Kick-off memo: radio-controlled dart robot

We need a radio-controlled toy robot that drives about and fires foam darts from a ten-shot blaster, for children of five and up. The buyer is a large toy-store chain that sells under its own label. It takes 100,000 a year and reopens the price every year. The robot, without its controller, may cost 13 euros to make, and later savings should not need a new concept.

Shelf and box
- At least 230 mm tall, so that it looks worth its price.
- At most 220 mm wide and 250 mm long.
- 700 g ready to play.

Driving
- Hard indoor floors, at least 0.4 m/s, and it turns on the spot.
- One 3.7 V lithium cell, 2 W while driving, and an hour of driving on a charge.
- It answers to our present 2.4 GHz hand controller.

Shooting
- It uses the chain's refill darts: 11 mm across, 55 mm long, about 1 g, foam with a soft tip of 10.5 mm. Ten come with the robot.
- All ten are fired within 8 seconds.
- No dart may hit with more than 2,500 J/m² at its tip (EN 71-1).
- A child reloads it without tools. The blaster also comes off by hand, because the chain wants to sell other attachments later.

Safety and charging
- EN 71-1 and EN 62115 apply. It must survive drops from 850 mm.
- The cell is taken out and charged on our existing USB lead, which has a keyed three-pole connector of 3 mm pitch. Getting at the cell must need a tool, and no small part may come loose when it is opened.

Processes and suppliers are open. Please come back with a layout, the choices behind it, and a plain list of what is not yet proven.

---

## What the floor, the shelf and the child ask

I size the drive for 0.8 kg, above the target, and for drag of 15 % of the weight: 0.15 × 0.8 × 9.81 = 1.2 N at the treads. A child's hand is taken as 10 N at a fist. A drop from 850 mm brings 0.8 × 9.81 × 0.85 = 6.7 J.

## Ten darts within 220 mm

| Magazine | At the brief's limits | Result |
|---|---|---|
| Row sliding across the bore | 13 mm pitch: 130 mm long plus 117 mm of travel = 247 mm | too wide |
| Column over the bore | 10 × 11 = 110 mm high | hides the chest up to the chin |
| Drum | 66 mm over the body, 80 mm over its teeth | chosen |

Ten chambers on a 50 mm pitch circle stand 15.45 mm apart, just enough for tubes of 15.2 mm. The bore takes the lowest chamber. The three upper ones stand clear above the housing, so the child loads from the front and turns the drum by hand.

## Throwing them within the energy limit

A spring piston would have to store about 0.36 J for a dart of 0.089 J, if a quarter reaches it. Over a 27 mm stroke that is 13 N on average. A small motor behind 65:1 gives 0.0037 × 64.8 × 0.9³ / 0.0135 = 13 N stalled, so it would stick halfway. Two flywheels need no cocking.

They are 25 mm across on axes 34 mm apart. The 9 mm gap squeezes the foam by 2 mm. On a full cell the rim would run at π × 0.025 × 14,760 / 60 = 19.3 m/s, and a dart would carry 0.19 J, or 2,150 J/m² over the whole tip. But the tip is domed. I assume that it flattens over 7.3 mm, its width 1 mm below the top, and touches with 42 mm²: that would be 4,450 J/m². So the board pulses the flywheels to a mean 2.9 V. At π × 0.025 × 10,190 / 60 = 13.3 m/s a dart carries at most 0.089 J, or 2,130 J/m² there. Wheels of 30 mm would give 3,060.

## A feed that adds no length

A rod behind the drum must draw back its whole 27 mm, where the feed motor stands. The robot would grow from 226 to about 253 mm. So the pusher runs under the drum, and its finger reaches up through a slot in each chamber.

A crank of 13.5 mm drives it through a Scotch yoke. The finger moves the dart 20.4 mm, which takes the tip 1.8 mm past the flywheels' centre line. A second wheel, geared 1:1 to the crank, carries a vane that moves the drum on by one tooth while the pusher is back. A home switch parks the finger 3.4 mm behind the darts, so the drum can be turned by hand for loading.

## Two wheels under a tall body

A steered axle needs another actuator and cannot turn on the spot. Two driven wheels can. With the centre of mass assumed 130 mm up, braking at 0.2 g moves the load line 26 mm forward, and starting moves it back. So there is a caster 39 mm ahead of the axle and one 59 mm behind. The front one stands 0.8 mm off the floor, which leaves three points to carry the weight.

The 70 mm wheels are driven through 4 × 4 × 4.8 = 76.8:1. At the motors' rated 10,500 rpm that would be 137 rpm, or 0.50 m/s, but it would take more than the 2 W. Held to a mean 2.9 V, they turn at 8,870 rpm under 15 % drag, which gives 115 rpm, or 0.42 m/s. A stalled motor would load the last gear with 14 N at its teeth. A clutch that slips at about 0.08 N m holds this to 0.08 / 0.012 = 6.7 N, also when a child forces a wheel.

| Axis | Needs | Has |
|---|---|---|
| Wheel | 1.2 × 0.035 / 2 = 0.021 N m | 0.0007 × 76.8 × 0.9³ = 0.039 N m rated |
| Crank | 1 N (assumed grip) × 0.0135 = 0.014 N m | 0.0004 × 64.8 × 0.9³ = 0.019 N m rated |
| Flywheel | 0.045 J a shot, half a dart's energy | 0.0007 × 810 rad/s × 0.52 s = 0.29 J |
| Shoulder | 0.08 × 9.81 × 0.06 × sin 18° = 0.015 N m | about 0.1 N m of friction, to be tested |

The 3 mm steel axle runs in moulded bores. Half the weight, 3.9 N, acts 7.8 mm outside the bearing: 31 N mm / 2.65 mm³ = 12 MPa.

## Arms that let the blaster go

Powered arms would add two geared drives that the 13 euros do not need. The arms turn by hand, against a rubber friction ring and between stops 18° apart. A hand's 10 N at a fist load a stop with 10 × 0.067 = 0.67 N m; whether its lug and rib bear this has to be worked out. The fists are open inward. At 18° their inner edge, at mid-height, stands 10 mm outside the handles, and the blaster slides forward off a rail on the deck. Sprung contacts there carry its supply.

To take the drum out, the red rear frame tips back 14°. A tab is pressed and slid 7 mm, and the drum comes 3 mm off its rear pin.

## What each piece is made of

At 30 s a shot, 100,000 shells take 833 hours in one cavity. Injection moulding therefore suits every plastic shell, with the colour in the resin.

| Pieces | Material | Process and what it asks |
|---|---|---|
| Body, arm and blaster shells, dock, wheel hubs and caps, feed plate | ABS | injection moulded; 1.8 mm shell walls, 1.2° draft, bosses along the pull |
| Drum, muzzle, rear frame | ABS | injection moulded; core pins and slides |
| Gearbox cases and lids, pinions, output gears, clutches, crank wheel, flywheels, casters, catch | acetal | injection moulded; bearings and springs in one with the piece |
| Drive and feed gears, index wheel, pusher | PA6 | injection moulded |
| Treads, dart tips | TPE | injection moulded |
| Face lens | PC | injection moulded |
| Dart bodies | foam | extruded tube, sawn |
| Friction rings | NBR | die cut from sheet |
| Axles | steel 23MnB4 | cut from wire, knurled, hardened, plated |
| Catch spring | spring steel | coiled |
| Boards | FR4 | etched and assembled |

Acetal meets nylon at the first and last mesh of each train. The middle mesh is nylon on nylon.

Cost decides the bought parts. All five motors are one type, 500,000 a year, and no ball bearing is used. Apart from the door's grooved screw and the knurled pins, the pins, screws, speaker, switches and connectors are catalogue types.

## One cell and its leads

At the 15 % drag that I size for, the wheel motors take an estimated 0.64 A and the board 0.1 W. On the cell's 3.7 V that would be 2.5 W. So the board pulses the wheel motors to a mean 2.9 V: 0.64 × 2.9 + 0.1 = 2.0 W, or 0.53 A from the cell, and 750 mAh last 0.75 / 0.53 = 1.4 h. On a smooth floor, with drag of 9 % of the weight, it takes about 1.6 W. Without the pulses, all motors starting at once would draw 4 × 1.65 + 0.7 = 7.3 A, or 7.3 × 4.2 / 3.7 = 8.3 A on a full cell. The cell's plug is rated at 8.5 A.

The cell lies behind a door with one captive screw, which runs in a brass insert. Ten leads pass through the waist between base, board and dock. Speaker, face lamps, switch and motors have different plugs. The two wheel motors' plugs are alike and can be swapped; the robot then drives wrongly at the final test, and nothing is harmed.

## Building and opening

1. Build the gearboxes, the head, the shoulders with their arms, and the blaster. The flywheels are pressed on while an anvil can still back their shafts.
2. Screw board and deck to the torso's front, and the dock to the deck.
3. Fit casters, switch and gearboxes in the open tub, and press the wheels on against an anvil.
4. Screw the upper body to the tub and plug in the base's leads.
5. Add head, blaster and shoulders, plug in face lamps, speaker and cell socket, and close the back. The cell and its door come last.

For service, six screws free the torso's back, and with it the shoulders, and give access to the board.

## Against the brief

| Target | Verdict |
|---|---|
| 230 mm tall or more | met, 262 |
| 220 mm wide, 250 mm long | met, 194 and 226 |
| 700 g | missed: 233 base + 183 torso and head + 155 arms + 229 blaster = about 800 g. Thinner ABS walls must take out the 100 g; how much they can yield and still survive the drops has to be worked out |
| 0.4 m/s | to be tested; 0.42 by calculation at 15 % drag, with the motors held to 2.9 V |
| Turns on the spot | met: two wheels 94 mm apart, each with its own motor, and both casters swivel right round |
| 2 W driving | to be tested; 2.0 W by calculation at 15 % drag, about 1.6 W on a smooth floor. The board cannot sense the drag, so it always holds the wheel motors to 2.9 V |
| One hour | to be tested; 1.4 h estimated |
| Present controller | 2.4 GHz radio fitted; link to be tested |
| Refill darts | met: 11.2 mm chambers, with ribs that grip the foam |
| Ten darts in 8 s | to be tested; 10 / 1.93 = 5.2 s plus run-up |
| 2,500 J/m² | to be tested; 2,130 by calculation, if the domed tip touches with 42 mm². At least 0.089 / 2,500 = 36 mm² has to touch. The area is still to be measured, and the robot is not released before that; if it is smaller, the flywheels' voltage goes down further. The slower flywheels cost range |
| Reload and blaster off by hand | met by layout, no tool needed; the pull of about 10 N is to be tested |
| Existing charging lead | poles and pitch met, three at 3 mm; the key and the order of the poles must be compared with the lead before release |
| Tool for the cell, nothing loose | met, captive screw |
| 850 mm drops, EN 71-1, EN 62115 | missed so far: the shells' inside corners still need radii of 0.9 mm. Where these would foul what sits in the corners has to be worked out; then all three are to be tested |
| 13 euros | not costed; one motor type, moulded bearings and hand-moved arms serve it. Pieces, moulds and assembly must be priced before release, and with them the later savings that this layout allows |

Weak spots, of which the sharp corners must go before release:
- Both casters are unsprung. A step of more than about 1 mm can unload the wheels, so carpets and thresholds are out.
- Inside corners of the shells are sharp, and the drop test may call for radii. A cracked shell can cut a child, so they must get radii of half the wall before that test.
- Taking the drum right out needs several moves. Ordinary loading does not.

Open points, which the model below does not show yet:
- Corner radii: it is not released without them.
- Wall thickness: this holds up the release too, as every shell mould depends on it.
- Arm stops: that lug and rib bear a hand's 0.67 N m has to be shown before release; if they don't, they must be thickened.

design.py (build123d, millimetres) builds the pieces and their assembly, and ends with product, the parts list, where each made piece names the folder of its shop programs. Its other words: bodies: what moves as one, the first standing still; joins: how the copies of a body hold; joints: a tree, each at 0 in the pose drawn; stops: copies that meet at the end of a range; loops: pins that close a linkage; couples: gears, screws, belts and cables; followers: pushed along until they touch; rolls: how it runs on the floor; springs: their two ends; cables: drawn only; order: each copy with the way it comes from, and how far; show: about six seconds of the product at work; along: threaded on before the wire is fixed; pushed: stays until it is moved on; limbs: a latch, tab or flap that bends as part of its piece; yearly: how many are made in a year; spec: the ratings, loads, sizes and flows of such a product; drives: what moves each axis; tools: tool points with their payload. Part 1 of 4:

FILE: design.py
"""Radio-controlled toy robot with a ten-shot flywheel dart blaster. It faces -y; +x is its left."""

import math
from functools import cache

from build123d import *


# Mouldings. Outlines are lists of corners: front (x, z), side (y, z), plan (x, y); of a symmetric one, the left half.
WALL = 1.8
DRAFT, PIN_DRAFT = 1.2, 0.6
PLAY = 0.15  # between mouldings that are fixed to each other

# Thread-forming screws: diameter, length, head, head height, pilot, clearance hole, boss, well
SCREW = dict(d=2.6, long=8, head=4.9, high=2.1, pilot=2.05, clear=2.9, boss=5.5, well=5.6)
SMALL_SCREW = dict(d=2.2, long=6.5, head=4.2, high=1.8, pilot=1.7, clear=2.5, boss=4.4, well=4.9)
WELL_FLOOR = 1.6
SPIGOT = 0.8  # each boss enters its well by this
LEAD_IN = 0.4  # chamfer of sockets, pockets and bores
WASHER_D, WASHER_BORE, WASHER_T = 7, 3.2, 0.5  # ISO 7089 M3

WIRE_D, DOCK_WIRE_D, CELL_WIRE_D, BEND_R = 1, 1.3, 1.5, 3.2  # 26, 22 and 20 AWG; the bend in diameters
WIRE_CLIP, FEED_WIRE, FEED_CLIPS = (11, -43.9), (-15.5, 9.5), (-33, -15.5, -2.5)  # in the blaster

# 130-size motor
MOTOR_D, MOTOR_FLATS, MOTOR_LONG, MOTOR_CAP, MOTOR_TABS = 20.1, 15.1, 25, 5, 3
MOTOR_SHAFT, MOTOR_SHAFT_LONG, MOTOR_BOSS, MOTOR_BOSS_HIGH, MOTOR_TAB_X = 2, 9, 6.1, 1.6, 6.6
MOTOR_RPM, MOTOR_RATED, MOTOR_STALL = 8870, 0.0007, 0.0029  # pulsed to a mean 2.9 V; the speed is that of driving under 15 % drag
FEED_RPM, FEED_RATED, FEED_STALL = 7500, 0.0004, 0.0013  # the same motor behind 3.4 ohm, which holds pusher and drum under 5 N
SHAFT_PRESS, PIN_PRESS = 1.96, 1.98  # bores on a knurled 2 mm shaft or pin, and on a plain pin that is shut in at both ends

# Gears
MODULE, PRESSURE_ANGLE, SHIFT, BACKLASH = 0.5, 20, 0.3, 0.07
PINION_TEETH, DRIVE_TEETH, OUTPUT_TEETH, FEED_TEETH, CRANK_TEETH = 10, 40, 48, 30, 72
GEAR_WIDE, GEAR_LONG, GEAR_BORE, PINION_LONG = 2.2, 4.8, 2.15, 7
PIN_D, PIN_LONG, PIN_BOSS = 2, 12, 4
STAGE_EFFICIENCY = 0.9

# Wheels
WHEEL_R = 35
TREAD_X, TREAD_SEAT, TREAD_RIBS = (44.2, 50.2), 31, 90
TREAD_STRETCH, HUB_RIBS, HUB_KEY, HUB_FLAT = 0.4, 6, 0.9, 2.3
HUB_PROFILE = [(0, 39.8), (3.4, 39.8), (3.6, 42), (32, 42), (33, 43), (33, 44.2), (TREAD_SEAT, 44.2), (TREAD_SEAT - 0.1, 50.2), (29.1, 50.2), (28.9, 44), (3.6, 44), (3.3, 54.5), (0, 54.5)]
CAP_DOME = [(33.2, 52.6), (29.5, 56.4), (23.5, 59.2)]
CAP_FACE = [(19.5, 59.8), (17.5, 59.8), (14.2, 58), (12, 58), (11.8, 58.7), (6.2, 58.7), (6, 59.3), (3.4, 59.3), (3.2, 56), (0, 56)]
CAP_INSIDE = [(0, 54.5), (3.5, 54.5), (3.55, 53.5), (5, 53.5), (5.1, 56.6), (11, 56.6), (12, 56), (14.8, 56), (18, 57.8), (23, 57.2), (28.4, 54.7), (31.2, 51.8), (31.3, 50.2)]
CAP_NOTCHES = 5
AXLE_D, AXLE_X, AXLE_BORE, AXLE_PRESS = 3, (22.5, 48.5), 3.15, 2.97
THRUST_CAP = (6.4, 1.8)  # closes the lid behind the axle

# Wheel gearbox, about the axle: across (y, z), along x
CASE_OUTLINE = [(-15, -19), (22, -19), (31, -8), (31, 22), (2, 22), (-15, 8)]
CASE_SCREWS = [(-8, -13.8), (25.6, 16.6)]
CASE_WALL, LID_X, CASE_X, CASE_BOSS_D, CASE_BOSS_X = 1.6, 22.4, 35, 7, 39.4
CRADLES = [(18, -12), (18, 0), (24.5, 20)]  # inner end and y of the tub's ribs; the last, beside the motor, takes the drive's reaction
TRAIN_ANGLES = (40, -58, -105)
GEAR_X = (24.4, 27, 29.6)
CLUTCH_R, CLUTCH_NOTCHES, CLUTCH_WIDE, CLUTCH_SLIP = 9, 12, 2, 0.08
CLUTCH_ARM, CLUTCH_SWEEP, CLUTCH_BITE, CLUTCH_RAMP = 1.2, 75, 0.55, 30

# Base
FLOOR_Z, SEAM_Z, DECK_Z, SEAT_Z, TUB_X = 6, 59.5, 64, 70, 39.5
BEAK = [(0, -56.6, 50), (15.4, -55, 50), (23, -50, SEAM_Z)]
THROAT, CHEEK_TOP, CHEEK_LOW = (0, -45.5, 33), (30, -43.8, 44), (20, -43.5, 33)
WING = [(42, -46, SEAM_Z), (59, -34.3, SEAM_Z), (TUB_X, -38, 49)]
TUB_FRONT = [(0, FLOOR_Z), (26, FLOOR_Z), (TUB_X, 16), (TUB_X, 80), (0, 80)]
TUB_SIDE = [(-70, 0), (14, 0), (38, 18), (38, 80), (-70, 80)]
TUB_PLAN = [(0, -46.5), (29, -44.5), (TUB_X, -37), (TUB_X, 50), (0, 50)]
CHIN_SIDE = [(-57.5, 0), (-57.2, 10.3), (-41, 25.5), (-36, 25.5), (-36, 0)]
CHIN_PLAN = [(0, -57.5), (24.6, -56), (38.5, -39), (38.5, -30), (0, -30)]
CHEEK_PLATE = [(22.5, 28.5), (27.5, 23), (34, 22.5), (37, 35), (31, 37.5)]
CHEEK_BROW = [(0, 29.4), (21, 29), (30.5, 39), (37.2, 36.5), (37.8, 44), (30, 44), (20, 34), (0, 34)]
TAIL_X, RUMP_X, RUMP_Z, RUMP_Y, SEAT_Y = 15, 26, 44.5, 66, 25
FENDER_ARC, FENDER_LIP = [(38, 53.2), (51, 50.2), (60, 42)], 40.2
BASE_SCREWS = [(20.5, -36.5), (10, 30.5), (18.5, 53)]
BASE_JOINT_Z = 54
HIP_SCREWS, HIP_RIB_X, WAIST_HOLE = (35, 44), 19, (6.6, 37, 52)  # half width, front and rear
WAIST_COLLAR, DOCK_PILOT = (1.4, 2.4), (1.4, 1.6)  # wall and height of what locates torso and dock on the deck
CASTERS = [(-39, 0.8), (59, 0)]  # y and lift off the floor
CASTER_SEAT_Z, CASTER_TRAIL, CASTER_STEM, ROLLER_D, ROLLER_WIDE = 14.8, 4, 6, 12, 7.4
SWITCH_Z, SWITCH_BODY, SWITCH_LEVER, SWITCH_TRAVEL = 43, (12.7, 6.9, 8), (4, 3, 4), 4

# Torso
SEAM_Y, COLLAR_Z, SHOULDER_X = 56, 204, 52.6
HIP_TIERS = [[(0, SEAT_Z), (35.5, SEAT_Z), (37, 100), (0, 100)], [(0, 79), (40, 79), (41, 104), (0, 104)], [(0, 92), (43, 92), (45, 118), (35, 151), (0, 151)]]
HIP_DEPTHS = [(23, 73.5), (30, 74.5), (32, 75)]
HIP_LEAN = 16
CHEST_ROWS = [(146, 0, 28, 20), (154, 0, 32.5, 25), (164, 0, 38, 29.5), (178, 0, 43, 33), (194, 0, 46, 35), (210, 0, 46, 35)]
CHEST_BACK = 0.72  # of the front's depth
YOKE_FRONT = [(0, 160), (36, 160), (50, 169), (SHOULDER_X, 178), (SHOULDER_X, 202.8), (0, 202.8)]
YOKE_Y = 31.5
YOKE_BARS = [[(33, 193.5), (52, 196.5), (52, 200.8), (34, 198)], [(32, 174), (51.5, 178), (51.5, 182), (32.5, 178.5)], [(34, 182), (50, 184.8), (50, 193.4), (34.5, 190.5)]]
YOKE_POCKET, YOKE_SLOT = [(42, 186.8), (46.6, 187.6), (46.6, 190.8), (42, 190)], [(42, 175), (48.5, 172.6)]
NECK_BLOCKS = [([(40, 190), (SHOULDER_X - 0.2, 190), (SHOULDER_X - 0.2, 213), (49, 219), (43, 219), (40, 215)], 36), ([(32, 190), (45, 190), (45, 220), (42, 224), (36, 224), (32, 218)], 44)]
BREAST_GROOVE = [(33.5, 201.5), (17, 178), (13, 154)]
BREAST_PANEL = [(0, 178), (15, 178), (20, 188), (17, 199), (0, 199)]
BACKPACK_FRONT, BACKPACK_Y = [(0, 158), (17, 158), (24, 168), (24, 199), (0, 199)], 85
TORSO_SCREWS, TORSO_JOINTS = [(28, 87), (29, 143)], (15, 4)  # and how far ahead of the seam each is joined
TONGUE_SCREW, TONGUE_Z, TONGUE_X, TONGUE_T = (44.7, 204), (197, 212), 38, 2
FLANGE_X, FLANGE_DEEP, FLANGE_T = 47, 15, 2.2  # the tongue's flanges, which take the arm's twist
TONGUE_PLAY, SOCKET_RIB = 0.1, 1.3  # the tongue lies in a socket of ribs in the torso
BAY_X, BAY_Z, BAY_DEEP, DOOR_SCREW_Z, DOOR_HOOK_X = 30, (98, 135), 13.6, 141.5, 14
CELL_SIZE, CELL_X, CELL_PLAY, CELL_PAD = (43.5, 9.6, 32), -7.9, 0.35, 6
PLUG_X, PLUG_SIZE, PLUG_POLES, SOCKET_DEEP, SOCKET_FLANGE = 22.7, (5, 10.4, 6.8), 3, 7, 1  # wide, long and the height to grip; the pitch
DOOR_SCREW, DOOR_THREAD, DOOR_BOSS = dict(d=3, long=10, head=5.6, high=2.4, clear=3.3), 3.4, (10, 5.8)  # the boss's diameter and height
CLIP_D, CLIP_GROOVE, CLIP_T, INSERT_D, INSERT_LONG, INSERT_SUNK = 6, 2.3, 0.6, 4, 4, 0.8  # DIN 6799 2.3 and an M3 insert
SPEAKER_D, SPEAKER_HIGH, SPEAKER_Z = 28, 5, 180
CELL_LOOP, SPEAKER_LOOP = (8, 20, 84), (18, 63, 146)  # corners of the spare lead by which both are plugged with the back 70 mm off
BOARD_SIZE, BOARD_Z, BOARD_Y, BOARD_HOLES = (54, 50, 1.6), 173, 47.5, [(-23, -12), (23, -12), (-23, 20), (23, 20)]
BOARD_CORNER, BOARD_HOLE, SMALL_PITCH, PLUG_PITCH, POWER_PITCH = 2, 2.7, 1.5, 2, 3.96  # JST ZH, PH and VH
BOARD_PLUGS = {"cell": (-20, -17.5, 0), "dock": (5.6, -17.5, 0), "left motor": (-17.2, -10.7, 0), "right motor": (-10, -10.7, 0), "switch": (-23.8, -6.2, 90), "speaker": (23, -1.6, 90), "face": (23, 7, 90)}  # first pins and their heading

# Head
SKULL_ROWS = [(COLLAR_Z + 0.15, 0, 20.5, 26), (214, 0, 21.2, 25.6), (224, 0, 21.5, 25.8), (232, 0, 21.2, 26.4), (238.6, 0, 19.6, 22.6), (243, 0, 15.6, 16), (244.9, 0, 9, 8)]
SKULL_FULL, SKULL_BACK = 2.7, 0.88
EAR_FRONT = [(0, 206), (23.5, 206), (26, 209), (26, 229), (22, 236), (0, 236)]
CREST_FRONT = [(11, 232), (23.6, 232), (23.6, 241.5), (19.5, 247.5), (11, 247.5)]
TEMPLE_SIDE = [(0, 204.6), (20, 205.2), (19.4, 225), (17, 232), (10, 237.4), (0, 239.6)]  # depth from the seam, z
CHIN_GUARD = [(0, 205), (13, 205), (10, 208), (0, 208)]
FACE = [(0, 209.5), (9.4, 209.5), (12.2, 219.5), (17.4, 224), (16.8, 233.5), (6.5, 233), (5, 231), (0, 231)]
FACE_EYE = [(0, 217.5), (2.5, 217.5), (8, 226), (7, 228), (0, 228)]
LENS_FLANGE, LENS_Y = [(0, 208), (25, 208), (25, 235), (5.5, 235), (4, 231.9), (0, 231.9)], 47
NECK_X, NECK_Y, NECK_FLANGE, HELMET_SCREW, HELMET_JOINT = 10, 9, 2.5, (0, 234.5), 13
FACE_BOARD_SIZE, FACE_BOARD_Z, FACE_BOARD_Y, FACE_BOARD_HOLES, FACE_BOARD_LEADS = (30, 18, 1.6), 220.5, 63, [(-11, 0), (11, 0)], (-1.8, -6)

# Shoulder armour
ARMOUR_X, ARMOUR_LOW_Z = 53, 195.5
HOOD_SECTIONS = [(0, [(ARMOUR_X, 261.8), (68, 258.6), (81, 250.6), (89.5, 241), (93, 233), (97, 210)]), (17, [(ARMOUR_X + 0.4, 259), (68, 255.6), (80.5, 247.5), (88.6, 238), (92, 230.5), (96.2, 209.5)]), (23.5, [(ARMOUR_X + 0.55, 251.6), (66.7, 247.6), (78, 238.6), (85, 229.5), (88.6, 223), (93.6, 208)])]
HOOD_VENTS = [(94.9, 216), (93.6, 223)]
HOOD_CREASE_Z, PLATE_GROOVE = 232, [(73.6, 209.6), (82.9, 199.3), (85.2, 188.3), (71.5, 175.4)]
SKIRT_NOTCH = [(-2, 211), (11, 209.5), (18, 203), (20.5, 190), (-2, 190)]
UPPER_PANEL = [(54.2, 250.6), (61, 249), (67, 246.5), (72.5, 242.6), (77.5, 237.8), (83, 231), (88, 222), (92.8, 208), (94.3, 196.4), (91.5, 196.4), (75, 214), (72, 223), (54.2, 233.4)]
LOWER_PLATE = [(47.2, 229), (51, 233.2), (70.8, 221.8), (73.8, 213), (86, 199.5), (88.6, 178.5), (86.5, 176.5), (74, 173), (72, 174)]
PLATE_Y = 30
SHOULDER_BLOCK = [(43.4, 230), (47, 225.5), (62, 225.5), (62, 252), (49, 251), (43.4, 240)]
ARMOUR_SCREW, ARMOUR_JOINT = (68, 238), 12

# Arms
ARM_X, PIVOT_Z, PIVOT_D, PIVOT_HALF, SPREAD = 67, 198, 9.1, 11.5, 18  # the pivot
BALL_R, BALL_Z = 14.5, 195
TONGUE_BRACE = [(54, 198.5), (56.7, 204.3), (58.1, 207.4), (58.1, 212.6), (ARMOUR_X, 212.6)]  # round the arm's ball
STOP_R, STOP_T, STOP_HALF, STOP_RIB = (17, 23), 2.8, 6.5, 1.6  # the arm's lug and the rib that it swings in
UPPER_ARM_ROWS = [(144, 57.5, 9.5, (13, 5)), (156, 56, 11, (14.4, 7.3)), (170, 54.4, 12.6, (15.4, 10.4)), (182, 54.2, 12.4, (14.6, 10.8)), (194, 56, 8.5, (10, 8))]
ARM_GROOVES, CUFF_Y = (169, 174.5), 14.5
ELBOW, ELBOW_R, ELBOW_DEPTH = (59, 135.5), 16, (15, 8)
WRIST_Y = 11
FOREARM_ROWS = [(WRIST_Y, 133.5, 17.5, (8, 19.5)), (18, 134.5, 20.4, (12.6, 21)), (30, 135, 21.6, (17, 20.5)), (41, 135.5, 20.4, (18.3, 17.5)), (49, 135.5, 16.5, (17.6, 13)), (54, 135.5, 11, (15.6, 9))]
FOREARM_BADGE = [(17, 121), (33, 120.5), (39, 126), (42, 135), (39.5, 144), (34, 150), (16.5, 148.5)]
ARM_SCREWS, WRIST_SCREW, WRIST_HALF, WRIST_T = [(54, 179), ELBOW], (22, 131), 10, 2.2
WRIST_RIBS, WRIST_RIB, PIVOT_RIBS = (-6, 6), (1.5, 7), (-7.2, -2.4, 2.4, 7.2)
FRICTION_RING = (13, 8.2, 2, 0.45)  # diameter, bore, thickness, squeeze
FIST_PLAN, FIST_Z, FIST_IN_X = [(30, -22.2), (59, -21.6), (68.3, -14), (69.6, 20), (30, 20)], (118, 143), 45
FINGER_GAPS = (124, 130, 136)
THUMB_SIDE = [(-5.3, 153), (0, 136), (9.5, 136), (-0.5, 160), (-5.3, 160)]

# Blaster, in its own frame: the bore on y, raised toward the muzzle
BORE_Z, ELEVATION = 100.5, 8
SHELL_X, SHELL_SEAM, TRAY_FLOOR, LEDGE_Z, CRADLE_REAR = 33, -6.5, -25.4, -0.7, 2.8
HOUSING_Y, HOUSING_Z, HOUSING_CORNER = (-92.6, -62.6), 19, 5
BULGE_PLAN = [(0, -95.6), (15, -95.6), (20, -92), (20, -84), (0, -84)]
BULGE_BEVEL, TRAY_PANEL = 2, [(-85.5, -26), (-81.8, -16.7), (-62, -16.7), (-55.5, -26)]
TROUGH_X = 22
BARREL_X, BARREL_Z, BARREL_Y, BARREL_NECK = 14, 12.6, -101, 8.3
TOWER_PLAN, TOWER_Z = [(0, -2.8), (9, -2.8), (19.6, 1.5), (19.6, 20.8), (15, 25.2), (0, 25.2)], 30.5  # its bevel pushes back a dart that was loaded too deep
KEEL_X, KEEL_Y, KEEL_Z = 15.2, (-48, -3), -33.4
CAP_X, CAP_Y, CAP_Z, DOME_R, DOME_Z = 30.8, (-90.4, -64), 33, 10.2, 37.8
SHELL_SCREWS, SHELL_JOINT, CAP_SCREW = [(10.6, -91.6), (25.8, -49.3)], 2.5, (5.6, -86)
DUCT_AT, DUCT_R, DUCT_LOW = (27.9, -66.9), (13.3, 14.5), -5  # the flywheel motors' leads rise behind a wall in each corner
LINK_AT, LINK_Z, LINK_SIZE = (26.2, -58.8), -13.2, (5.6, 6, 4.8)  # contacts between tray and cover
FLYWHEEL_AT, FLYWHEEL_D, FLYWHEEL_WIDE, FLYWHEEL_MOTOR_Z = (17, -77.6), 25, 8, 6.2
MUZZLE_FRONT = [(0, -23.4), (9.3, -22.9), (16.4, -8), (16.4, 9.2), (9.8, 17.4), (0, 17.7)]
MUZZLE_Y, MUZZLE_BORE = (-141, -101.3), 18.5
BARREL_BORE, BARREL_END, BARREL_FLAT, SADDLE_Y = 11.6, -88.8, 7.1, (-90.8, -89.2)
FIN_SIDE, FIN_X = [(-140, 8), (-140, 16.5), (-128.5, 32), (-90, 32.7), (-90, 8)], 4.5
FIN_WINDOWS = [[(-124, 18.6), (-104.6, 18.6), (-104.6, 23), (-119.3, 23)], [(-117.7, 24.5), (-104.6, 24.5), (-104.6, 29), (-112.8, 29)]]
MUZZLE_SLOT, MUZZLE_WINDOW = (-121, (-2, 3.5)), [(-135, -12.5), (-126, -12.5), (-122.5, -19), (-132, -19)]
CHAMBERS, DRUM_PITCH, DRUM_R, DRUM_Y, BAND_Y = 10, 25, 33, (-59, -7), -41.4
CHAMBER_BORE, CHAMBER_TUBE, CHAMBER_MOUTH, SLOT_WIDE, SLOT_Y = 11.2, 15.2, 13.4, 4.6, -26
SLOT_FLARE = (10, 8)  # wide at the rear, and long
GRIP_D, GRIP_WIDE, GRIP_LONG = 10.4, 1.2, 10  # three ribs in each chamber
TOOTH_R, TOOTH_T, TOOTH_ANGLES = 40, 1.6, (-12, 11)
DRUM_PIN, DRUM_PIN_Y, DRUM_STUB, HUB_Y, DETENT_R, DETENT_DEEP = 3, -5.4, 5.6, (-58.5, -2.4), 5.2, 1
DART_D, DART_LONG, DART_BORE, TIP_LONG, FIRED_Y, FLIGHT = 11, 55, 5, 5.5, -135, 150
CATCH_X, CATCH_Y, CATCH_TRAVEL, CATCH_TAB_Z, CATCH_SPRING = 6, (-75, -59.3), 7, 38, dict(d=5.5, wire=0.45, coils=14, free=33, seat=-86.3, end=-61.3)
TAB_X, TAB_NECK, TAB_LONG, TAB_PRESS = 4, 1.3, 3, 5  # the tab is pressed down by this angle before it slides
CATCH_LEAF, CATCH_LOCK, CATCH_FLOAT = (3.5, 1.1), 0.9, 1.2  # half width and thickness; height of its shoulders; travel while locked
CATCH_GUIDE_X, CATCH_GUIDE_Y = (CATCH_X + 0.1, CATCH_X + 1.3), -73.3  # faces and front end of the motor cap's ribs beside the catch

# The blaster's red frame, which stands upright
FRAME_Y, FRAME_T, RING_Z, RING_R = -7, 4, 128, (37.6, 43)
RING_DEEP, SIGHT_REAR = [(95, 7.6), (170, 4.5)], 2.2  # height and depth; the sight's rim behind the parting
SIGHT_Z, SIGHT_HALF, SIGHT_BULGE, SIGHT_RIM, SIGHT_GRID, SIGHT_BAR = 178, 15.5, 22, 2.4, 10, 1.6
HANDLE_AT, HANDLE_D, HANDLE_Z = (51.3, -12.5), 11, (110, 117.6, 148.5, 163)
FOOT_X, FOOT_SIZE, FOOT_Z, FRAME_PIVOT_Z, FRAME_TIP = 28, 5.2, (89.2, 101.1), 92.2, 14  # it tips back on its feet to let the drum out
LUG_X, LUG_LONG, LUG_LOW, LUG_JOINT, FRAME_PIN_LONG = (20.8, 25.2), 5.8, -12.2, 9, 10
LUG_SCREW = dict(SMALL_SCREW, boss=4)

# Feed
CRANK_Y, CRANK_R, CRANK_PIN, CRANK_POSE, WHEEL_POST = -16, 13.5, 3.6, 50, 5.4  # it stands parked
FEED_Z = (-23.2, -20.7, -18.2)
FEED_GEAR_X, CRANK_FLOAT, FEED_PIN_Z = -4.2, 0.1, -24.5  # its pinion stands closer by the crank wheel's play
GEAR_RECESS = 1.2  # the seat of a feed gear's pin reaches into it
CRANK_FACE = (33, 0.45)  # carries the pusher clear of the other gears
VANE_Z, VANE_POSE = -8.7, 161.5
VANE_FACE, VANE_BACK = [(7, 22), (13, 11), (17.2, 0)], [(16.4, -2.6), (12.4, 2), (7, 6)]  # radius and angle; swept back, so that it does not fling the drum
SLIDER_Z, YOKE_HALF, FINGER_Y, FINGER_X, FINGER_Z = (-15.4, -13.4), 3.6, (5.1, 7.9), 1.5, 2
GUIDE_Y, PUSHER_RELIEF, FINGER_POINT, BRIDGE_Y = (-10, 22), 0.8, 0.5, (-34.2, -26)
PLATE_Z, PLATE_SCREWS = (-13.2, -11.6), [(-23, -28.5), (23, -28.5), (-22, -12)]
PLATE_OUTLINE = [(-27, -34.2), (27, -34.2), (27, -24.2), (19.4, -24.2), (19.4, -4), (17.4, 0), (17.4, 19.6), (13.8, 23.05), (-13.8, 23.05), (-17.4, 19.6), (-17.4, 0), (-19.4, -4), (-19.4, -8.5), (-27, -8.5)]
HOME_AT, HOME_SIZE, HOME_CAM = (24.9, -16.8, -17.3), (12.8, 6.5, 5.8), (-14, -11.4, -8.5)
HOME_REACH, HOME_STROKE, HOME_PRESS, HOME_PARKED = 7.1, 2, 1.3, 0.4  # the switch closes after 0.8, so it opens 5 degrees before the parked crank

# Dock
RAIL_X, RAIL_Y, RAIL_Z, PEDESTAL_X, DOCK_SCREWS = 12.8, (-33.3, -3), (-27.5, -25.7), 9.6, (-21, -12.5)
LIP_Y, LATCH_X, LATCH_Y, LATCH_BARB = [(-26, -19), (-12, -5)], (3.6, 6.6), (-24, -8), 1.05
CONTACT_SIZE, CONTACT_Z, CONTACT_PITCH = (11.4, 6, 4.8), -29.9, 2.54
CONTACT_GAP = 0.4  # between the housings, which the sprung pins bridge
STEP_X, STEP_Y, PEDESTAL_Y, STOP_X = 9.7, -39.5, (-30.2, -6.8), 8.2


# Places that follow from the sizes
def toward(start, length, angle):
    return start[0] + length * math.cos(math.radians(angle)), start[1] + length * math.sin(math.radians(angle))


def centres(teeth):
    """From a pinion's axis to that of its wheel."""
    return MODULE * (PINION_TEETH + teeth) / 2


def tan(angle):
    return math.tan(math.radians(angle))


SECOND_GEAR = toward((0, 0), centres(OUTPUT_TEETH), TRAIN_ANGLES[0])
FIRST_GEAR = toward(SECOND_GEAR, centres(DRIVE_TEETH), TRAIN_ANGLES[1])
DRIVE_MOTOR = toward(FIRST_GEAR, centres(DRIVE_TEETH), TRAIN_ANGLES[2])
CRANK_AT, INDEX_AT = (0, CRANK_Y), (0, CRANK_Y - MODULE * (CRANK_TEETH - 2 * SHIFT))
FEED_SECOND = (FEED_GEAR_X, CRANK_Y + math.sqrt((centres(CRANK_TEETH) - CRANK_FLOAT) ** 2 - FEED_GEAR_X**2))
FEED_FIRST = toward(FEED_SECOND, centres(FEED_TEETH), 90)
FEED_MOTOR = toward(FEED_FIRST, centres(FEED_TEETH), 0)
CRANK_PIN_AT = toward(CRANK_AT, CRANK_R, CRANK_POSE)
DOOR_Y = HIP_DEPTHS[2][1]
BAY_FLOOR, BAY_MID = DOOR_Y - BAY_DEEP, BAY_Z[1] - CELL_PLAY - CELL_SIZE[2] / 2
PIVOT_JOINT = PIVOT_HALF + FRICTION_RING[2] - FRICTION_RING[3]
BLASTER = Pos(0, 0, BORE_Z) * Rot(-ELEVATION, 0, 0)
FRAME_PIVOT = (FRAME_Y + FOOT_SIZE / 2, FRAME_PIVOT_Z)
LUG_PIVOT = tuple((BLASTER.inverse() * Pos(0, *FRAME_PIVOT)).position)[1:]
LUG_AT = (sum(LUG_X) / 2, LUG_PIVOT[0])
GUIDE_END = CRANK_Y + CRANK_R + GUIDE_Y[1] + 0.3
CATCH_Z = (HOUSING_Z + 0.1, CAP_Z - 1.9)
SWITCH_TILT = math.degrees(math.atan2(THROAT[1] - BEAK[0][1], BEAK[0][2] - THROAT[2]))
SWITCH = Pos(0, BEAK[0][1] + (BEAK[0][2] - SWITCH_Z) * tan(SWITCH_TILT), SWITCH_Z) * Rot(90 + SWITCH_TILT, 0, 0) * Pos(0, 0, -SWITCH_BODY[2] - 1.6)

# Parting planes: axis, place on it, and the way to the shell's outside
FRONT, BACK = ("Y", SEAM_Y, -1), ("Y", SEAM_Y, 1)
TUB, DECK = ("Z", SEAM_Z, -1), ("Z", SEAM_Z, 1)
OUTER, INNER = ("X", ARM_X, 1), ("X", ARM_X, -1)
TRAY, COVER = ("Z", SHELL_SEAM, -1), ("Z", SHELL_SEAM, 1)


# Features
def spot(axis, at, along):
    return Vector({"X": (along, *at), "Y": (at[0], along, at[1]), "Z": (*at, along)}[axis])


def level(half, height):
    return half[1] + half[2] * height


def whole(outline):
    """A symmetric outline from its left half."""
    return [*outline, *((-u, v) for u, v in reversed(outline) if u)]


def pairs(places):
    return [(way * u, v) for u, v in places for way in (1, -1)]


def flipped(outline):
    return [(-u, v) for u, v in outline]


def square(u0, u1, v0, v1):
    return [(u0, v0), (u1, v0), (u1, v1), (u0, v1)]


def normals(outline):
    """The outward normal of the edge that leaves each corner."""
    edges = list(zip(outline, [*outline[1:], outline[0]]))
    way = math.copysign(1, sum(a[0] * b[1] - a[1] * b[0] for a, b in edges))
    return [(way * (b[1] - a[1]) / math.dist(a, b), way * (a[0] - b[0]) / math.dist(a, b)) for a, b in edges]


def grown(outline, by):
    out = normals(outline)
    mitres = [(a[0] + b[0], a[1] + b[1], 1 + a[0] * b[0] + a[1] * b[1]) for a, b in zip([out[-1], *out], out)]
    return [(u + by * du / k, v + by * dv / k) for (u, v), (du, dv, k) in zip(outline, mitres)]


def band(path, wide):
    """The outline of a groove or bar along a path."""
    out = normals([*path, (path[0][0] + 1e3, path[0][1])])[:-2]
    ways = [(a[0] + b[0], a[1] + b[1], 1 + a[0] * b[0] + a[1] * b[1]) for a, b in zip([out[0], *out], [*out, out[-1]])]
    sides = [[(u + s * du / k, v + s * dv / k) for (u, v), (du, dv, k) in zip(path, ways)] for s in (wide / 2, -wide / 2)]
    return sides[0] + sides[1][::-1]


def pad(axis, outline, start, end, draft=DRAFT):
    """An outline extruded along an axis; it narrows by the draft, or widens if that is negative."""
    near = [spot(axis, p, start) for p in outline]
    far = [spot(axis, p, end) for p in grown(outline, -abs(end - start) * tan(draft))]
    rings = [near, far, *([near[k - 1], near[k], far[k], far[k - 1]] for k in range(len(near)))]
    return Solid(Shell([Face(Wire.make_polygon(ring)) for ring in rings])).fix()


def post(axis, at, d, start, end, draft=0.0):
    """A round boss or hole along an axis, d across at its start."""
    plane, long = Plane(spot(axis, at, start), z_dir=spot(axis, (0, 0), end - start)), abs(end - start)
    return Solid.make_cone(d / 2, d / 2 - long * tan(draft), long, plane) if draft else Solid.make_cylinder(d / 2, long, plane)


def block(x0, x1, y0, y1, z0, z1):
    return Solid.make_box(abs(x1 - x0), abs(y1 - y0), abs(z1 - z0), Plane((min(x0, x1), min(y0, y1), min(z0, z1))))


def joined(solids):
    first, *rest = solids
    return Part(first.fuse(*rest).solids()) if rest else first


def faceted(half, wall, front=(), side=(), plan=(), facets=(), twin=False, past=0.0):
    """The convex body within three outlines and some slanted facets, drafted from its parting plane. With wall: the room inside it."""
    pull, faces = spot(half[0], (0, 0), half[2]), []
    for axis, outline in (("Y", front), ("X", side), ("Z", plan)):
        outline = whole(outline) if twin and axis != "X" and outline else outline
        faces += [(spot(axis, p, 0), spot(axis, n, 0)) for p, n in zip(outline, normals(outline) if outline else ())]
    for a, b, c in facets:
        a, normal = Vector(a), (Vector(b) - Vector(a)).cross(Vector(c) - Vector(a)).normalized()
        faces += [(Vector(way * a.X, a.Y, a.Z), Vector(way * normal.X, normal.Y, normal.Z)) for way in ((1, -1) if twin else (1,))]
    solid = Solid.make_box(600, 600, 600, Plane((-300, -300, -200)))
    parting = spot(half[0], (0, 0), half[1])
    for origin, normal in faces:
        if abs(normal.dot(pull)) < 0.01:
            origin, normal = origin - pull * (origin - parting).dot(pull), (normal + pull * tan(DRAFT)).normalized()
        solid = trimmed(solid, origin - normal * wall, normal)
    return trimmed(solid, parting - pull * (past + bool(wall)), -pull)


def trimmed(solid, origin, normal):
    """The solid without what lies beyond a plane."""
    if max((Vector(v) - origin).dot(normal) for v in solid.vertices()) < 1e-4:
        return solid
    return solid.split(Plane(origin, z_dir=normal), Keep.BOTTOM)


def lofted(half, along, rows, wall, full=2.0):
    """Half of a smooth body through rows (place along an axis, middle, half width, depth from the parting plane). With wall: the room inside it."""
    across = next(axis for axis in "XYZ" if axis not in (along, half[0]))
    first, last, sections = rows[0][0], rows[-1][0], []
    for place, middle, wide, deep in rows:
        end = 1 - 2 * (place - first) / (last - first)
        wide, deep, past = wide - wall, deep - wall, 0.6 * wall

        def corner(out, high):
            lean = end * (wall + tan(DRAFT) * high * (abs(end) == 1))
            return spot(along, (0, 0), place + lean) + spot(across, (0, 0), middle + out) + spot(half[0], (0, 0), level(half, high))

        turns = [math.radians(a) for a in (0, 20, 45, 70, 90, 110, 135, 160, 180)]
        radii = [(abs(math.cos(t)) ** full + abs(math.sin(t)) ** full) ** (-1 / full) for t in turns]
        points = [corner(r * math.cos(t) * (wide - 2 * tan(DRAFT) * deep * r * math.sin(t)), (deep + past) * r * math.sin(t) - past) for t, r in zip(turns, radii)]
        ways = [(corner(-2 * tan(DRAFT), 1) - corner(0, 0)) * deep, (corner(0, 0) - corner(2 * tan(DRAFT), 1)) * deep]
        sections.append(Wire([Edge.make_spline(points, ways, parameters=turns, scale=False), Edge.make_line(points[-1], points[0])]))
    return Solid.make_loft(sections)


def turned(profile, arcs=()):
    """A profile (r, z) revolved about z; arcs names the corners that are the middle of an arc."""
    points, edges, k = [Vector(r, 0, z) for r, z in [*profile, profile[0]]], [], 0
    while k < len(profile):
        step = 2 if k + 1 in arcs else 1
        edges.append(Edge.make_three_point_arc(*points[k : k + 3]) if step == 2 else Edge.make_line(*points[k : k + 2]))
        k += step
    return Solid.revolve(Face(Wire(edges)), 360, Axis.Z)


def pilot(axis, at, screw, mouth, end):
    return post(axis, at, screw["pilot"], mouth, end, PIN_DRAFT)


def lead_in(axis, at, d, mouth, way, size=LEAD_IN):
    """The chamfer of a hole that runs from its mouth that way along the axis."""
    return post(axis, at, d + 2 * size + 0.2, mouth - way * 0.1, mouth + way * (size + 0.1), 45)


def column(half, at, d, start, within, draft=PIN_DRAFT):
    """A drafted post from a height over the parting plane to the shell's wall."""
    room = within + post(half[0], at, d + 2, level(half, start - 1), level(half, 1)) if start < 0 else within
    return post(half[0], at, d, level(half, start), level(half, 60), -draft) & room


def boss(half, at, within, screw=SCREW, start=-SPIGOT, deep=40):
    return column(half, at, screw["boss"], start, within) - pilot(half[0], at, screw, level(half, start), level(half, start + deep))


def sleeve(half, at, within, screw=SCREW, start=0.0):
    """The outside of a screw's well."""
    return column(half, at, screw["well"] + 2.6, start, within, DRAFT if start < 0 else PIN_DRAFT)


def well(half, at, screw=SCREW, start=0.0, spigot=SPIGOT):
    """The holes of a screw's well: for the head, the shank and the other shell's boss."""
    holes = [post(half[0], at, screw["well"], level(half, start + spigot + WELL_FLOOR), level(half, 62), -0.6), post(half[0], at, screw["clear"], level(half, start - 1), level(half, start + 4))]
    socket = [post(half[0], at, screw["boss"] + PLAY, level(half, start - 1), level(half, start + spigot)), lead_in(half[0], at, screw["boss"] + PLAY, level(half, start), half[2])]
    return holes + socket * bool(spigot)


def motor_pocket(at, grow, start, end, draft):
    """A drafted prism round a 130 motor that stands along z."""
    return Pos(*at) * (post("Z", (0, 0), MOTOR_D + 2 * grow, start, end, draft) & pad("Z", square(-20, 20, -MOTOR_FLATS / 2 - grow, MOTOR_FLATS / 2 + grow), start, end, draft)).solid()


def motor_seat(at, floor, mouth):
    """The pocket that a motor is pushed into, with its lead-in."""
    way = math.copysign(1, mouth - floor)
    grow = 0.06 + abs(mouth - floor) * tan(PIN_DRAFT) + LEAD_IN + 0.1
    return [motor_pocket(at, 0.06, floor, mouth + way, -PIN_DRAFT), motor_pocket(at, grow, mouth + way * 0.1, mouth - way * (LEAD_IN + 0.1), 45)]


def spur(teeth, start, end):
    """Involute teeth along z with one tooth on +x; pinions are shifted out and their wheels in."""
    shift = SHIFT if teeth == PINION_TEETH else -SHIFT
    pitch = MODULE * teeth / 2
    base, tip, root = pitch * math.cos(math.radians(PRESSURE_ANGLE)), pitch + MODULE * (0.95 + shift), pitch - MODULE * (1.3 - shift)
    involute = lambda r: math.degrees(math.sqrt(max(r * r / base**2 - 1, 0)) - math.acos(min(base / r, 1)))
    half = lambda r: math.degrees((MODULE * (math.pi / 2 + 2 * shift * tan(PRESSURE_ANGLE)) - BACKLASH) / (2 * pitch)) + involute(pitch) - involute(r)
    flank, edges = (root, (max(root, base) + tip) / 2, tip), []
    for k in range(teeth):
        at = lambda r, way, step=0: Vector(*toward((0, 0), r, 360 * (k + step) / teeth + way * half(r)), start)
        edges += [Edge.make_three_point_arc(*(at(r, -1) for r in flank)), Edge.make_line(at(tip, -1), at(tip, 1))]
        edges += [Edge.make_three_point_arc(*(at(r, 1) for r in flank[::-1])), Edge.make_line(at(root, 1), at(root, -1, 1))]
    return Solid.extrude(Face(Wire(edges)), (0, 0, end - start))


# Wheels and their gearboxes, built along z
def make_wheel_hub():
    with BuildPart() as hub:
        add(turned(HUB_PROFILE))
        for k in range(HUB_RIBS):  # ribs, and keys for the tread
            turn = Rot(0, 0, 360 * k / HUB_RIBS)
            add([turn * pad("Z", square(3, 29.5, -0.65, 0.65), 43.5, 49), turn * pad("Z", square(TREAD_SEAT - 1, TREAD_SEAT + HUB_KEY, -1, 1), *TREAD_X)])
        add(block(HUB_FLAT, 5, -4, 4, CAP_INSIDE[2][1] - 0.1, 55), mode=Mode.SUBTRACT)  # keys the cap
        add(post("Z", (0, 0), AXLE_PRESS, 39, AXLE_X[1]), mode=Mode.SUBTRACT)
        add(post("Z", (0, 0), AXLE_D + 0.6, 39.7, 40.2, 40), mode=Mode.SUBTRACT)  # lead-in
        add(post("Z", (0, 0), SMALL_SCREW["pilot"], 55, AXLE_X[1]), mode=Mode.SUBTRACT)
    return hub.part


def make_wheel_cap():
    with BuildPart() as cap:
        add(turned([(33.3, TREAD_X[1]), *CAP_DOME, *CAP_FACE, *CAP_INSIDE], arcs=[2]))
        sunk = turned([(25.5, 62), (25.8, 57.6), (29.1, 55.8), (32.2, 52.6), (35, 52.6), (35, 62)], arcs=[2])
        for k in range(CAP_NOTCHES):
            turn = Rot(0, 0, 360 * k / CAP_NOTCHES)
            add(turn * (sunk & pad("Z", [(27, -5), (36, -10), (36, 10), (27, 5)], 51, 63, -DRAFT)), mode=Mode.SUBTRACT)  # notch in the rim
            add(turn * Rot(0, 0, 36) * (post("Z", (0, 0), 68.2, TREAD_X[1], 52.8, 3) & pad("Z", square(31.8, 36, -8, 8), TREAD_X[1], 53)))  # lug on the rim
        for turn in (30, 210):
            add(Rot(0, 0, turn) * pad("Z", square(6.5, 12.5, -0.5, 0.5), 58.2, 60, -DRAFT), mode=Mode.SUBTRACT)
        add(block(HUB_FLAT + 0.1, 3.7, -2.7, 2.7, CAP_INSIDE[2][1], CAP_INSIDE[1][1]))  # lies on the hub's flat
        add(Rot(0, 0, 240) * pad("Z", square(8.6, 12.5, -0.7, 0.7), 58.2, 60, -DRAFT), mode=Mode.SUBTRACT)  # short slot in the boss
        add(post("Z", (0, 0), SMALL_SCREW["clear"], 53, 57), mode=Mode.SUBTRACT)
    return cap.part


def make_tread():
    with BuildPart() as tread:
        with BuildSketch(Plane.XY.offset(TREAD_X[0])):
            Circle(WHEEL_R)
            Circle(TREAD_SEAT - TREAD_STRETCH, mode=Mode.SUBTRACT)
            with PolarLocations(TREAD_SEAT, HUB_RIBS):  # keyways
                Rectangle(2 * HUB_KEY, 2, mode=Mode.SUBTRACT)
            with PolarLocations(WHEEL_R, TREAD_RIBS, start_angle=2):
                Rectangle(0.8, 1, mode=Mode.SUBTRACT)
        extrude(amount=TREAD_X[1] - TREAD_X[0])
    return tread.part


def make_axle():
    with BuildPart() as axle:  # knurled under the clutch and the wheel
        add(post("Z", (0, 0), AXLE_D, *AXLE_X))
        chamfer(axle.edges().filter_by(GeomType.CIRCLE), 0.3)
    return axle.part


def make_pinion():
    with BuildPart() as pinion:
        add(spur(PINION_TEETH, 0, PINION_LONG))
        add(post("Z", (0, 0), SHAFT_PRESS, 0, PINION_LONG), mode=Mode.SUBTRACT)
        add([lead_in("Z", (0, 0), SHAFT_PRESS, z, way, 0.25) for z, way in ((0, 1), (PINION_LONG, -1))], mode=Mode.SUBTRACT)
    return pinion.part


def step_gear(teeth):
    with BuildPart() as gear:
        add(spur(teeth, 0, GEAR_WIDE))
        add(spur(PINION_TEETH, GEAR_WIDE, GEAR_LONG))
        add(post("Z", (0, 0), GEAR_BORE, 0, GEAR_LONG), mode=Mode.SUBTRACT)
    return gear.part


def make_drive_gear():
    return step_gear(DRIVE_TEETH)


def clutch_nose(grow):
    """A blunt wedge on +x, with its flanks at the ramp's angle."""
    tip, foot = CLUTCH_R + CLUTCH_BITE + grow, CLUTCH_R - 0.3
    half = 0.2 + (tip - foot) / tan(CLUTCH_RAMP)
    return [(foot - 0.8, -half), (foot, -half), (tip, -0.2), (tip, 0.2), (foot, half), (foot - 0.8, half)]


def make_output_gear():
    with BuildPart() as gear:  # runs loose on the axle and drives it through the clutch
        add(spur(OUTPUT_TEETH, 0, 3.5))
        add(post("Z", (0, 0), 2 * CLUTCH_R, 0, CLUTCH_WIDE + 0.3), mode=Mode.SUBTRACT)
        add([Rot(0, 0, CLUTCH_SWEEP + 360 * k / CLUTCH_NOTCHES) * pad("Z", clutch_nose(0.1), 0, CLUTCH_WIDE + 0.3, 0) for k in range(CLUTCH_NOTCHES)], mode=Mode.SUBTRACT)
        add(post("Z", (0, 0), AXLE_BORE, 0, 4), mode=Mode.SUBTRACT)
    return gear.part


def make_clutch():
    r, low = CLUTCH_R - 0.2 - CLUTCH_ARM / 2, 0.15
    with BuildPart() as clutch:  # two arms lead and two trail, so it slips at about 80 N mm either way
        with BuildSketch(Plane.XY.offset(low)):
            Rectangle(2 * r, 2)
            for turn in (0, 180):
                SlotArc(Edge.make_circle(r, start_angle=turn - CLUTCH_SWEEP, end_angle=turn + CLUTCH_SWEEP), CLUTCH_ARM)
        extrude(amount=CLUTCH_WIDE, dir=(0, 0, 1))
        add([Rot(0, 0, turn + way * CLUTCH_SWEEP) * pad("Z", clutch_nose(0), low, low + CLUTCH_WIDE, 0) for turn in (0, 180) for way in (1, -1)])
        add(post("Z", (0, 0), 6.4, CLUTCH_WIDE + low, GEAR_X[0] - GEAR_X[2] - 0.2, 1))
        add([post("Z", (0, 0), AXLE_PRESS, -7, 3), lead_in("Z", (0, 0), AXLE_PRESS, CLUTCH_WIDE + low, -1, 0.3)], mode=Mode.SUBTRACT)
    return clutch.part


def make_gearbox_case():
    rim, floor = LID_X + CASE_WALL, CASE_X - CASE_WALL
    with BuildPart() as case:
        add(pad("Z", CASE_OUTLINE, rim, CASE_X))
        add(pad("Z", grown(CASE_OUTLINE, -CASE_WALL), rim, floor), mode=Mode.SUBTRACT)
        add(post("Z", (0, 0), CASE_BOSS_D, floor, CASE_BOSS_X, DRAFT))
        for at, gear in ((FIRST_GEAR, 0), (SECOND_GEAR, 1)):
            add(post("Z", at, PIN_BOSS, GEAR_X[gear] + GEAR_LONG + 0.2, floor + 0.5, -DRAFT))
            add(post("Z", at, PIN_BOSS + 0.6, CASE_X, CASE_X + 1.2, 10))
            add([post("Z", at, PIN_PRESS, rim, CASE_X), lead_in("Z", at, PIN_PRESS, GEAR_X[gear] + GEAR_LONG + 0.2, 1, 0.3)], mode=Mode.SUBTRACT)
        for at in CASE_SCREWS:
            add(post("Z", at, SMALL_SCREW["boss"], rim, floor + 0.5, -0.6))
            add(pilot("Z", at, SMALL_SCREW, rim, floor), mode=Mode.SUBTRACT)
        add(post("Z", (0, 0), AXLE_BORE, rim, CASE_BOSS_X), mode=Mode.SUBTRACT)
    return case.part

def make_gearbox_lid():
    rim = LID_X + CASE_WALL
    with BuildPart() as lid:
        add(pad("Z", CASE_OUTLINE, rim, LID_X))
        add(motor_pocket(DRIVE_MOTOR, 1.7, rim, LID_X - 12, 0.6))
        add(motor_seat(DRIVE_MOTOR, LID_X, LID_X - 12), mode=Mode.SUBTRACT)
        add(post("Z", (0, 0), THRUST_CAP[0], LID_X, LID_X - THRUST_CAP[1], DRAFT))  # an anvil backs it while the wheel is pressed on
        add(post("Z", SECOND_GEAR, PIN_BOSS, LID_X + 1, GEAR_X[1] - 0.2, DRAFT))
        add(post("Z", FIRST_GEAR, PIN_BOSS, LID_X + 1, GEAR_X[0] - 0.2))
        for corner in (square(-13.2, -11.8, -6, 5), square(27.6, 29.2, 7, 12)):  # lips that centre the lid
            add(pad("Z", corner, LID_X + 1, rim + 0.9) - post("Z", (0, 0), 8, 0, 40))
        for at, x in zip((FIRST_GEAR, SECOND_GEAR), GEAR_X):  # blind seats of the pins
            add(post("Z", at, PIN_BOSS + 0.6, LID_X, LID_X - 0.8, 10))
            add([post("Z", at, PIN_D + 0.05, CASE_X - PIN_LONG - 0.1, rim + 5), lead_in("Z", at, PIN_D + 0.05, x - 0.2, -1, 0.3)], mode=Mode.SUBTRACT)
        holes = [(DRIVE_MOTOR, 6.8), ((0, 0), AXLE_BORE), *((at, SMALL_SCREW["clear"]) for at in CASE_SCREWS)]
        add([post("Z", at, d, LID_X, rim + 5) for at, d in holes], mode=Mode.SUBTRACT)
        add(lead_in("Z", (0, 0), AXLE_BORE, rim, -1, 0.3), mode=Mode.SUBTRACT)
    return lid.part


def make_caster_fork():
    top, leg = CASTER_SEAT_Z - 0.1, ROLLER_WIDE / 2 + 0.3
    with BuildPart() as fork:
        add(pad("Z", [(-leg - 2, 4), (-3, 6), (3, 6), (leg + 2, 4), (leg + 2, -CASTER_TRAIL - 3.4), (-leg - 2, -CASTER_TRAIL - 3.4)], top - 1.9, top))
        for way in (1, -1):
            add(pad("Z", square(way * leg, way * (leg + 2), -CASTER_TRAIL - 3.4, 4), top - 1.9, 3, 0.6) & pad("X", [(-9, 2), (-2, 2), (5, 13), (-9, 13)], -9, 9, 0))
        add(post("Z", (0, 0), CASTER_STEM, top, top + 7.5, 0.5))
        add(pilot("Z", (0, 0), SCREW, top + 7.5, top - 0.8), mode=Mode.SUBTRACT)
        add(post("X", (-CASTER_TRAIL, ROLLER_D / 2), SHAFT_PRESS, -9, 9), mode=Mode.SUBTRACT)
    return fork.part


def make_roller():
    r, w = ROLLER_D / 2, ROLLER_WIDE / 2
    with BuildPart() as roller:
        add(turned([(GEAR_BORE / 2, -w), (r - 1.2, -w), (r, 0), (r - 1.2, w), (GEAR_BORE / 2, w)], arcs=[2]))
        for way in (1, -1):  # cored from both sides
            add(turned([(2.5, way * 1), (3.6, way * 1), (3.75, way * (w + 1)), (2.35, way * (w + 1))]), mode=Mode.SUBTRACT)
    return roller.part


# Base
def beak(wall):
    under = (BEAK[0], THROAT, BEAK[1])
    return faceted(("Z", 0, 1), wall, side=[(-70, 31), (-30, 31.7), (-29, 63), (-70, 64)], plan=[(0, -70), (37, -70), (37, 0), (0, 0)], facets=[BEAK, under, (BEAK[1], CHEEK_TOP, BEAK[2]), (BEAK[1], CHEEK_LOW, CHEEK_TOP)], twin=True)


def beak_seam(grow=0.0):
    """The deck's tongue, which reaches down to the beak."""
    return pad("Y", grown(whole([(0, BEAK[0][2]), (BEAK[1][0], BEAK[1][2]), (BEAK[2][0], SEAM_Z), (BEAK[2][0], 70), (0, 70)]), grow), -70, -40, 0)


@cache
def tub_bodies(wall):
    wing = faceted(TUB, wall, side=[(-70, 41), (-36.5, 42), (-26.7, 80), (-70, 80)], facets=[(BEAK[2], CHEEK_TOP, WING[0]), (WING[0], WING[2], WING[1])], plan=[(0, -50.2), (59, -50.2), (59, 0), (0, 0)], twin=True)
    return [
        faceted(TUB, wall, front=TUB_FRONT, side=TUB_SIDE, plan=TUB_PLAN, twin=True),
        trimmed(beak(wall), Vector(0, 0, SEAM_Z + bool(wall)), Vector(0, 0, 1)),
        wing,
        faceted(TUB, wall, front=[(0, RUMP_Z), (RUMP_X, RUMP_Z), (RUMP_X, 80), (0, 80)], side=square(25, RUMP_Y, 0, 90), twin=True),
        faceted(TUB, wall, front=[(0, CASTER_SEAT_Z), (TAIL_X - 4, CASTER_SEAT_Z), (TAIL_X, 24), (TAIL_X, 80), (0, 80)], side=square(25, RUMP_Y - 0.3, 0, 90), twin=True),
    ]


def chin(wall):
    return faceted(("Z", FLOOR_Z, 1), wall, side=CHIN_SIDE, plan=CHIN_PLAN, facets=[((26, -60, FLOOR_Z), (26, 0, FLOOR_Z), (TUB_X, 0, 16))] * (not wall), twin=True)


def caster_bay(wall):
    y, lift = CASTERS[0]
    return pad("Z", square(-12 - wall, 12 + wall, y - 6.2, y + 11.6 + wall), CASTER_SEAT_Z + lift + wall, FLOOR_Z - 1 + 1.5 * bool(wall), -DRAFT)


def cradle_notch(floor, mouth):
    """Where a rib takes a gearbox, with a lead-in on both sides."""
    way, inner, outer = math.copysign(1, mouth - floor), LID_X - PLAY, CASE_X + PLAY
    return pad("Y", [(inner, floor), (outer, floor), (outer, mouth - way * 1.5), (outer + 1.6, mouth + way * 0.9), (inner - 1.6, mouth + way * 0.9), (inner, mouth - way * 1.5)], -50, 50, 0)


def make_tub():
    skin, room, within = (joined(tub_bodies(wall)) for wall in (0, WALL, WALL / 2))
    joint = SEAM_Z - BASE_JOINT_Z
    with BuildPart() as tub:
        add([skin, chin(0)])
        cheeks = tub_bodies(0)[0].moved(Pos(0, -1.2, 0))
        add([cheeks & pad("Y", outline, -36, -50) for outline in (CHEEK_PLATE, flipped(CHEEK_PLATE), whole(CHEEK_BROW))])
        add(room, mode=Mode.SUBTRACT)
        add(caster_bay(WALL) & within)
        add([caster_bay(0), chin(WALL) - tub_bodies(0)[0], chin(WALL) & block(-12, 12, -60, -40, 0, CASTER_SEAT_Z + CASTERS[0][1])], mode=Mode.SUBTRACT)
        add(beak_seam(), mode=Mode.SUBTRACT)
        add(pad("Z", square(-3.8, 3.8, CASTERS[0][0] - 6.4, CASTERS[0][0]), CASTER_SEAT_Z + 2, CASTER_SEAT_Z + 7.4))  # ties the front bearing to the wall
        for y, lift in CASTERS:  # swivel bearings
            add(post("Z", (0, y), CASTER_STEM + 3.6, CASTER_SEAT_Z + lift + 1, CASTER_SEAT_Z + lift + 7.1, DRAFT))
            add(post("Z", (0, y), CASTER_STEM + 0.25, CASTER_SEAT_Z + lift, CASTER_SEAT_Z + lift + 8, 0.5), mode=Mode.SUBTRACT)
        for turn in (Rot(0, 0, 0), Rot(0, 0, 180)):  # cradles of the gearboxes
            low, back, crest = WHEEL_R + CASE_OUTLINE[0][1], LID_X - MOTOR_LONG, WHEEL_R + DRIVE_MOTOR[1] - 4
            ribs = [pad("Z", square(x, 38.5, y - 0.7, y + 0.7), FLOOR_Z, low + 5, 0.6) - cradle_notch(low, low + 5) for x, y in CRADLES]
            ribs.append(pad("Z", square(back - 1.7, back, DRIVE_MOTOR[0] - 4, DRIVE_MOTOR[0] + 4), FLOOR_Z, crest, 0.6) - pad("Y", [(back - 1.1, crest + 0.1), (back + 0.1, crest - 3), (back + 0.1, crest + 0.1)], -50, 50, 0))
            add([(turn * rib) & within for rib in ribs])
        add(axle_slots(), mode=Mode.SUBTRACT)
        for at in pairs(BASE_SCREWS):
            add(sleeve(TUB, at, within, start=joint))
            add(well(TUB, at, start=joint), mode=Mode.SUBTRACT)
        long = SWITCH_BODY[0]
        add(pad("Z", square(-long / 2 - 1.6, long / 2 + 1.6, -54, -39.5), 30, SWITCH_Z + 4) & trimmed(beak(WALL / 2), Vector(0, -39, 0), Vector(0, 1, 0)) & pad("X", [(-56, 50), (-45.5, 33), (-44.5, 33), (-44.5, 47.5)], -20, 20, 0))
        add([switch_seat(), switch_slot()], mode=Mode.SUBTRACT)
    return tub.part


def axle_slots():
    r = CASE_BOSS_D / 2 + PLAY
    slot = joined([post("X", (0, WHEEL_R), 2 * r, 36, 41), pad("Z", square(36, 41, -r, r), WHEEL_R, SEAM_Z + 1, -DRAFT)])
    return [slot, Rot(0, 0, 180) * slot]


def switch_seat():
    long, wide, high = SWITCH_BODY
    return SWITCH * block(-long / 2 - 0.05, long / 2 + 0.05, -wide / 2 - 0.05, 20, -4, high + 0.02) & block(-20, 20, -60, -30, 20, BEAK[0][2] + 1)


def switch_slot():
    wide = (SWITCH_LEVER[0] + SWITCH_TRAVEL + 1) / 2
    return pad("Y", square(-wide, wide, SWITCH_Z - 3, SWITCH_Z + 3), -46.6, -60, -DRAFT)


def fender(wall):
    """The left mudguard as a solid; with wall, the room of the wheel under it."""
    arc = [(r - wall * (1 + 0.2 * k), x) for k, (x, r) in enumerate(FENDER_ARC)]
    ends = [(FENDER_LIP, 60), (FENDER_LIP, 70), (0, 70), (0, 38)] if wall == WALL else [(0, 60 - wall / 2), (0, 38)]
    if wall:
        arc[2] = (FENDER_LIP, 59.2) if wall == WALL else (41, 59.6)
    dome = Plane.YZ.location * turned(arc + ends[wall == WALL :], arcs=[1])
    inside = pad("Z", square(38.8 + wall, 90, -70, 70), SEAM_Z - bool(wall), 100)
    return ((Pos(0, 0, WHEEL_R) * Rot(270, 0, 0) * dome) & inside).solid()


@cache
def deck_bodies(wall):
    edge = (WING[0][0], WING[0][1] + 2, DECK_Z)
    sides = [(0, -70), (41, -70), (41, 38), (0, 38)]
    stubs = [faceted(DECK, wall, side=[(-40, 50), (-33, 50), (-33, 71.5), (-35, 74), (-38, 74), (-40, 71.5)], front=square(way * 34.5, way * 41, 50, 80)) for way in (1, -1)]
    return [
        faceted(DECK, wall, side=square(-70, 60, 40, DECK_Z), plan=sides, facets=[BEAK, (BEAK[2], WING[0], edge)], twin=True),
        faceted(DECK, wall, front=[(0, 40), (RUMP_X, 40), (RUMP_X, 80), (0, 80)], side=[(SEAT_Y, 40), (RUMP_Y, 40), (RUMP_Y, floor_z(RUMP_Y)), (SEAT_Y, floor_z(SEAT_Y))], twin=True),
        faceted(DECK, wall, front=[(0, 40), (STEP_X, 40), (STEP_X, 80), (0, 80)], side=[(STEP_Y + 1.6, 40), (-30.5, 40), (-30.5, 72), (STEP_Y + 1.6, 73)], twin=True),
        *stubs,
    ]


def floor_z(y):
    """The height of the torso's drafted floor."""
    return SEAT_Z + (SEAM_Y - y) * tan(DRAFT)
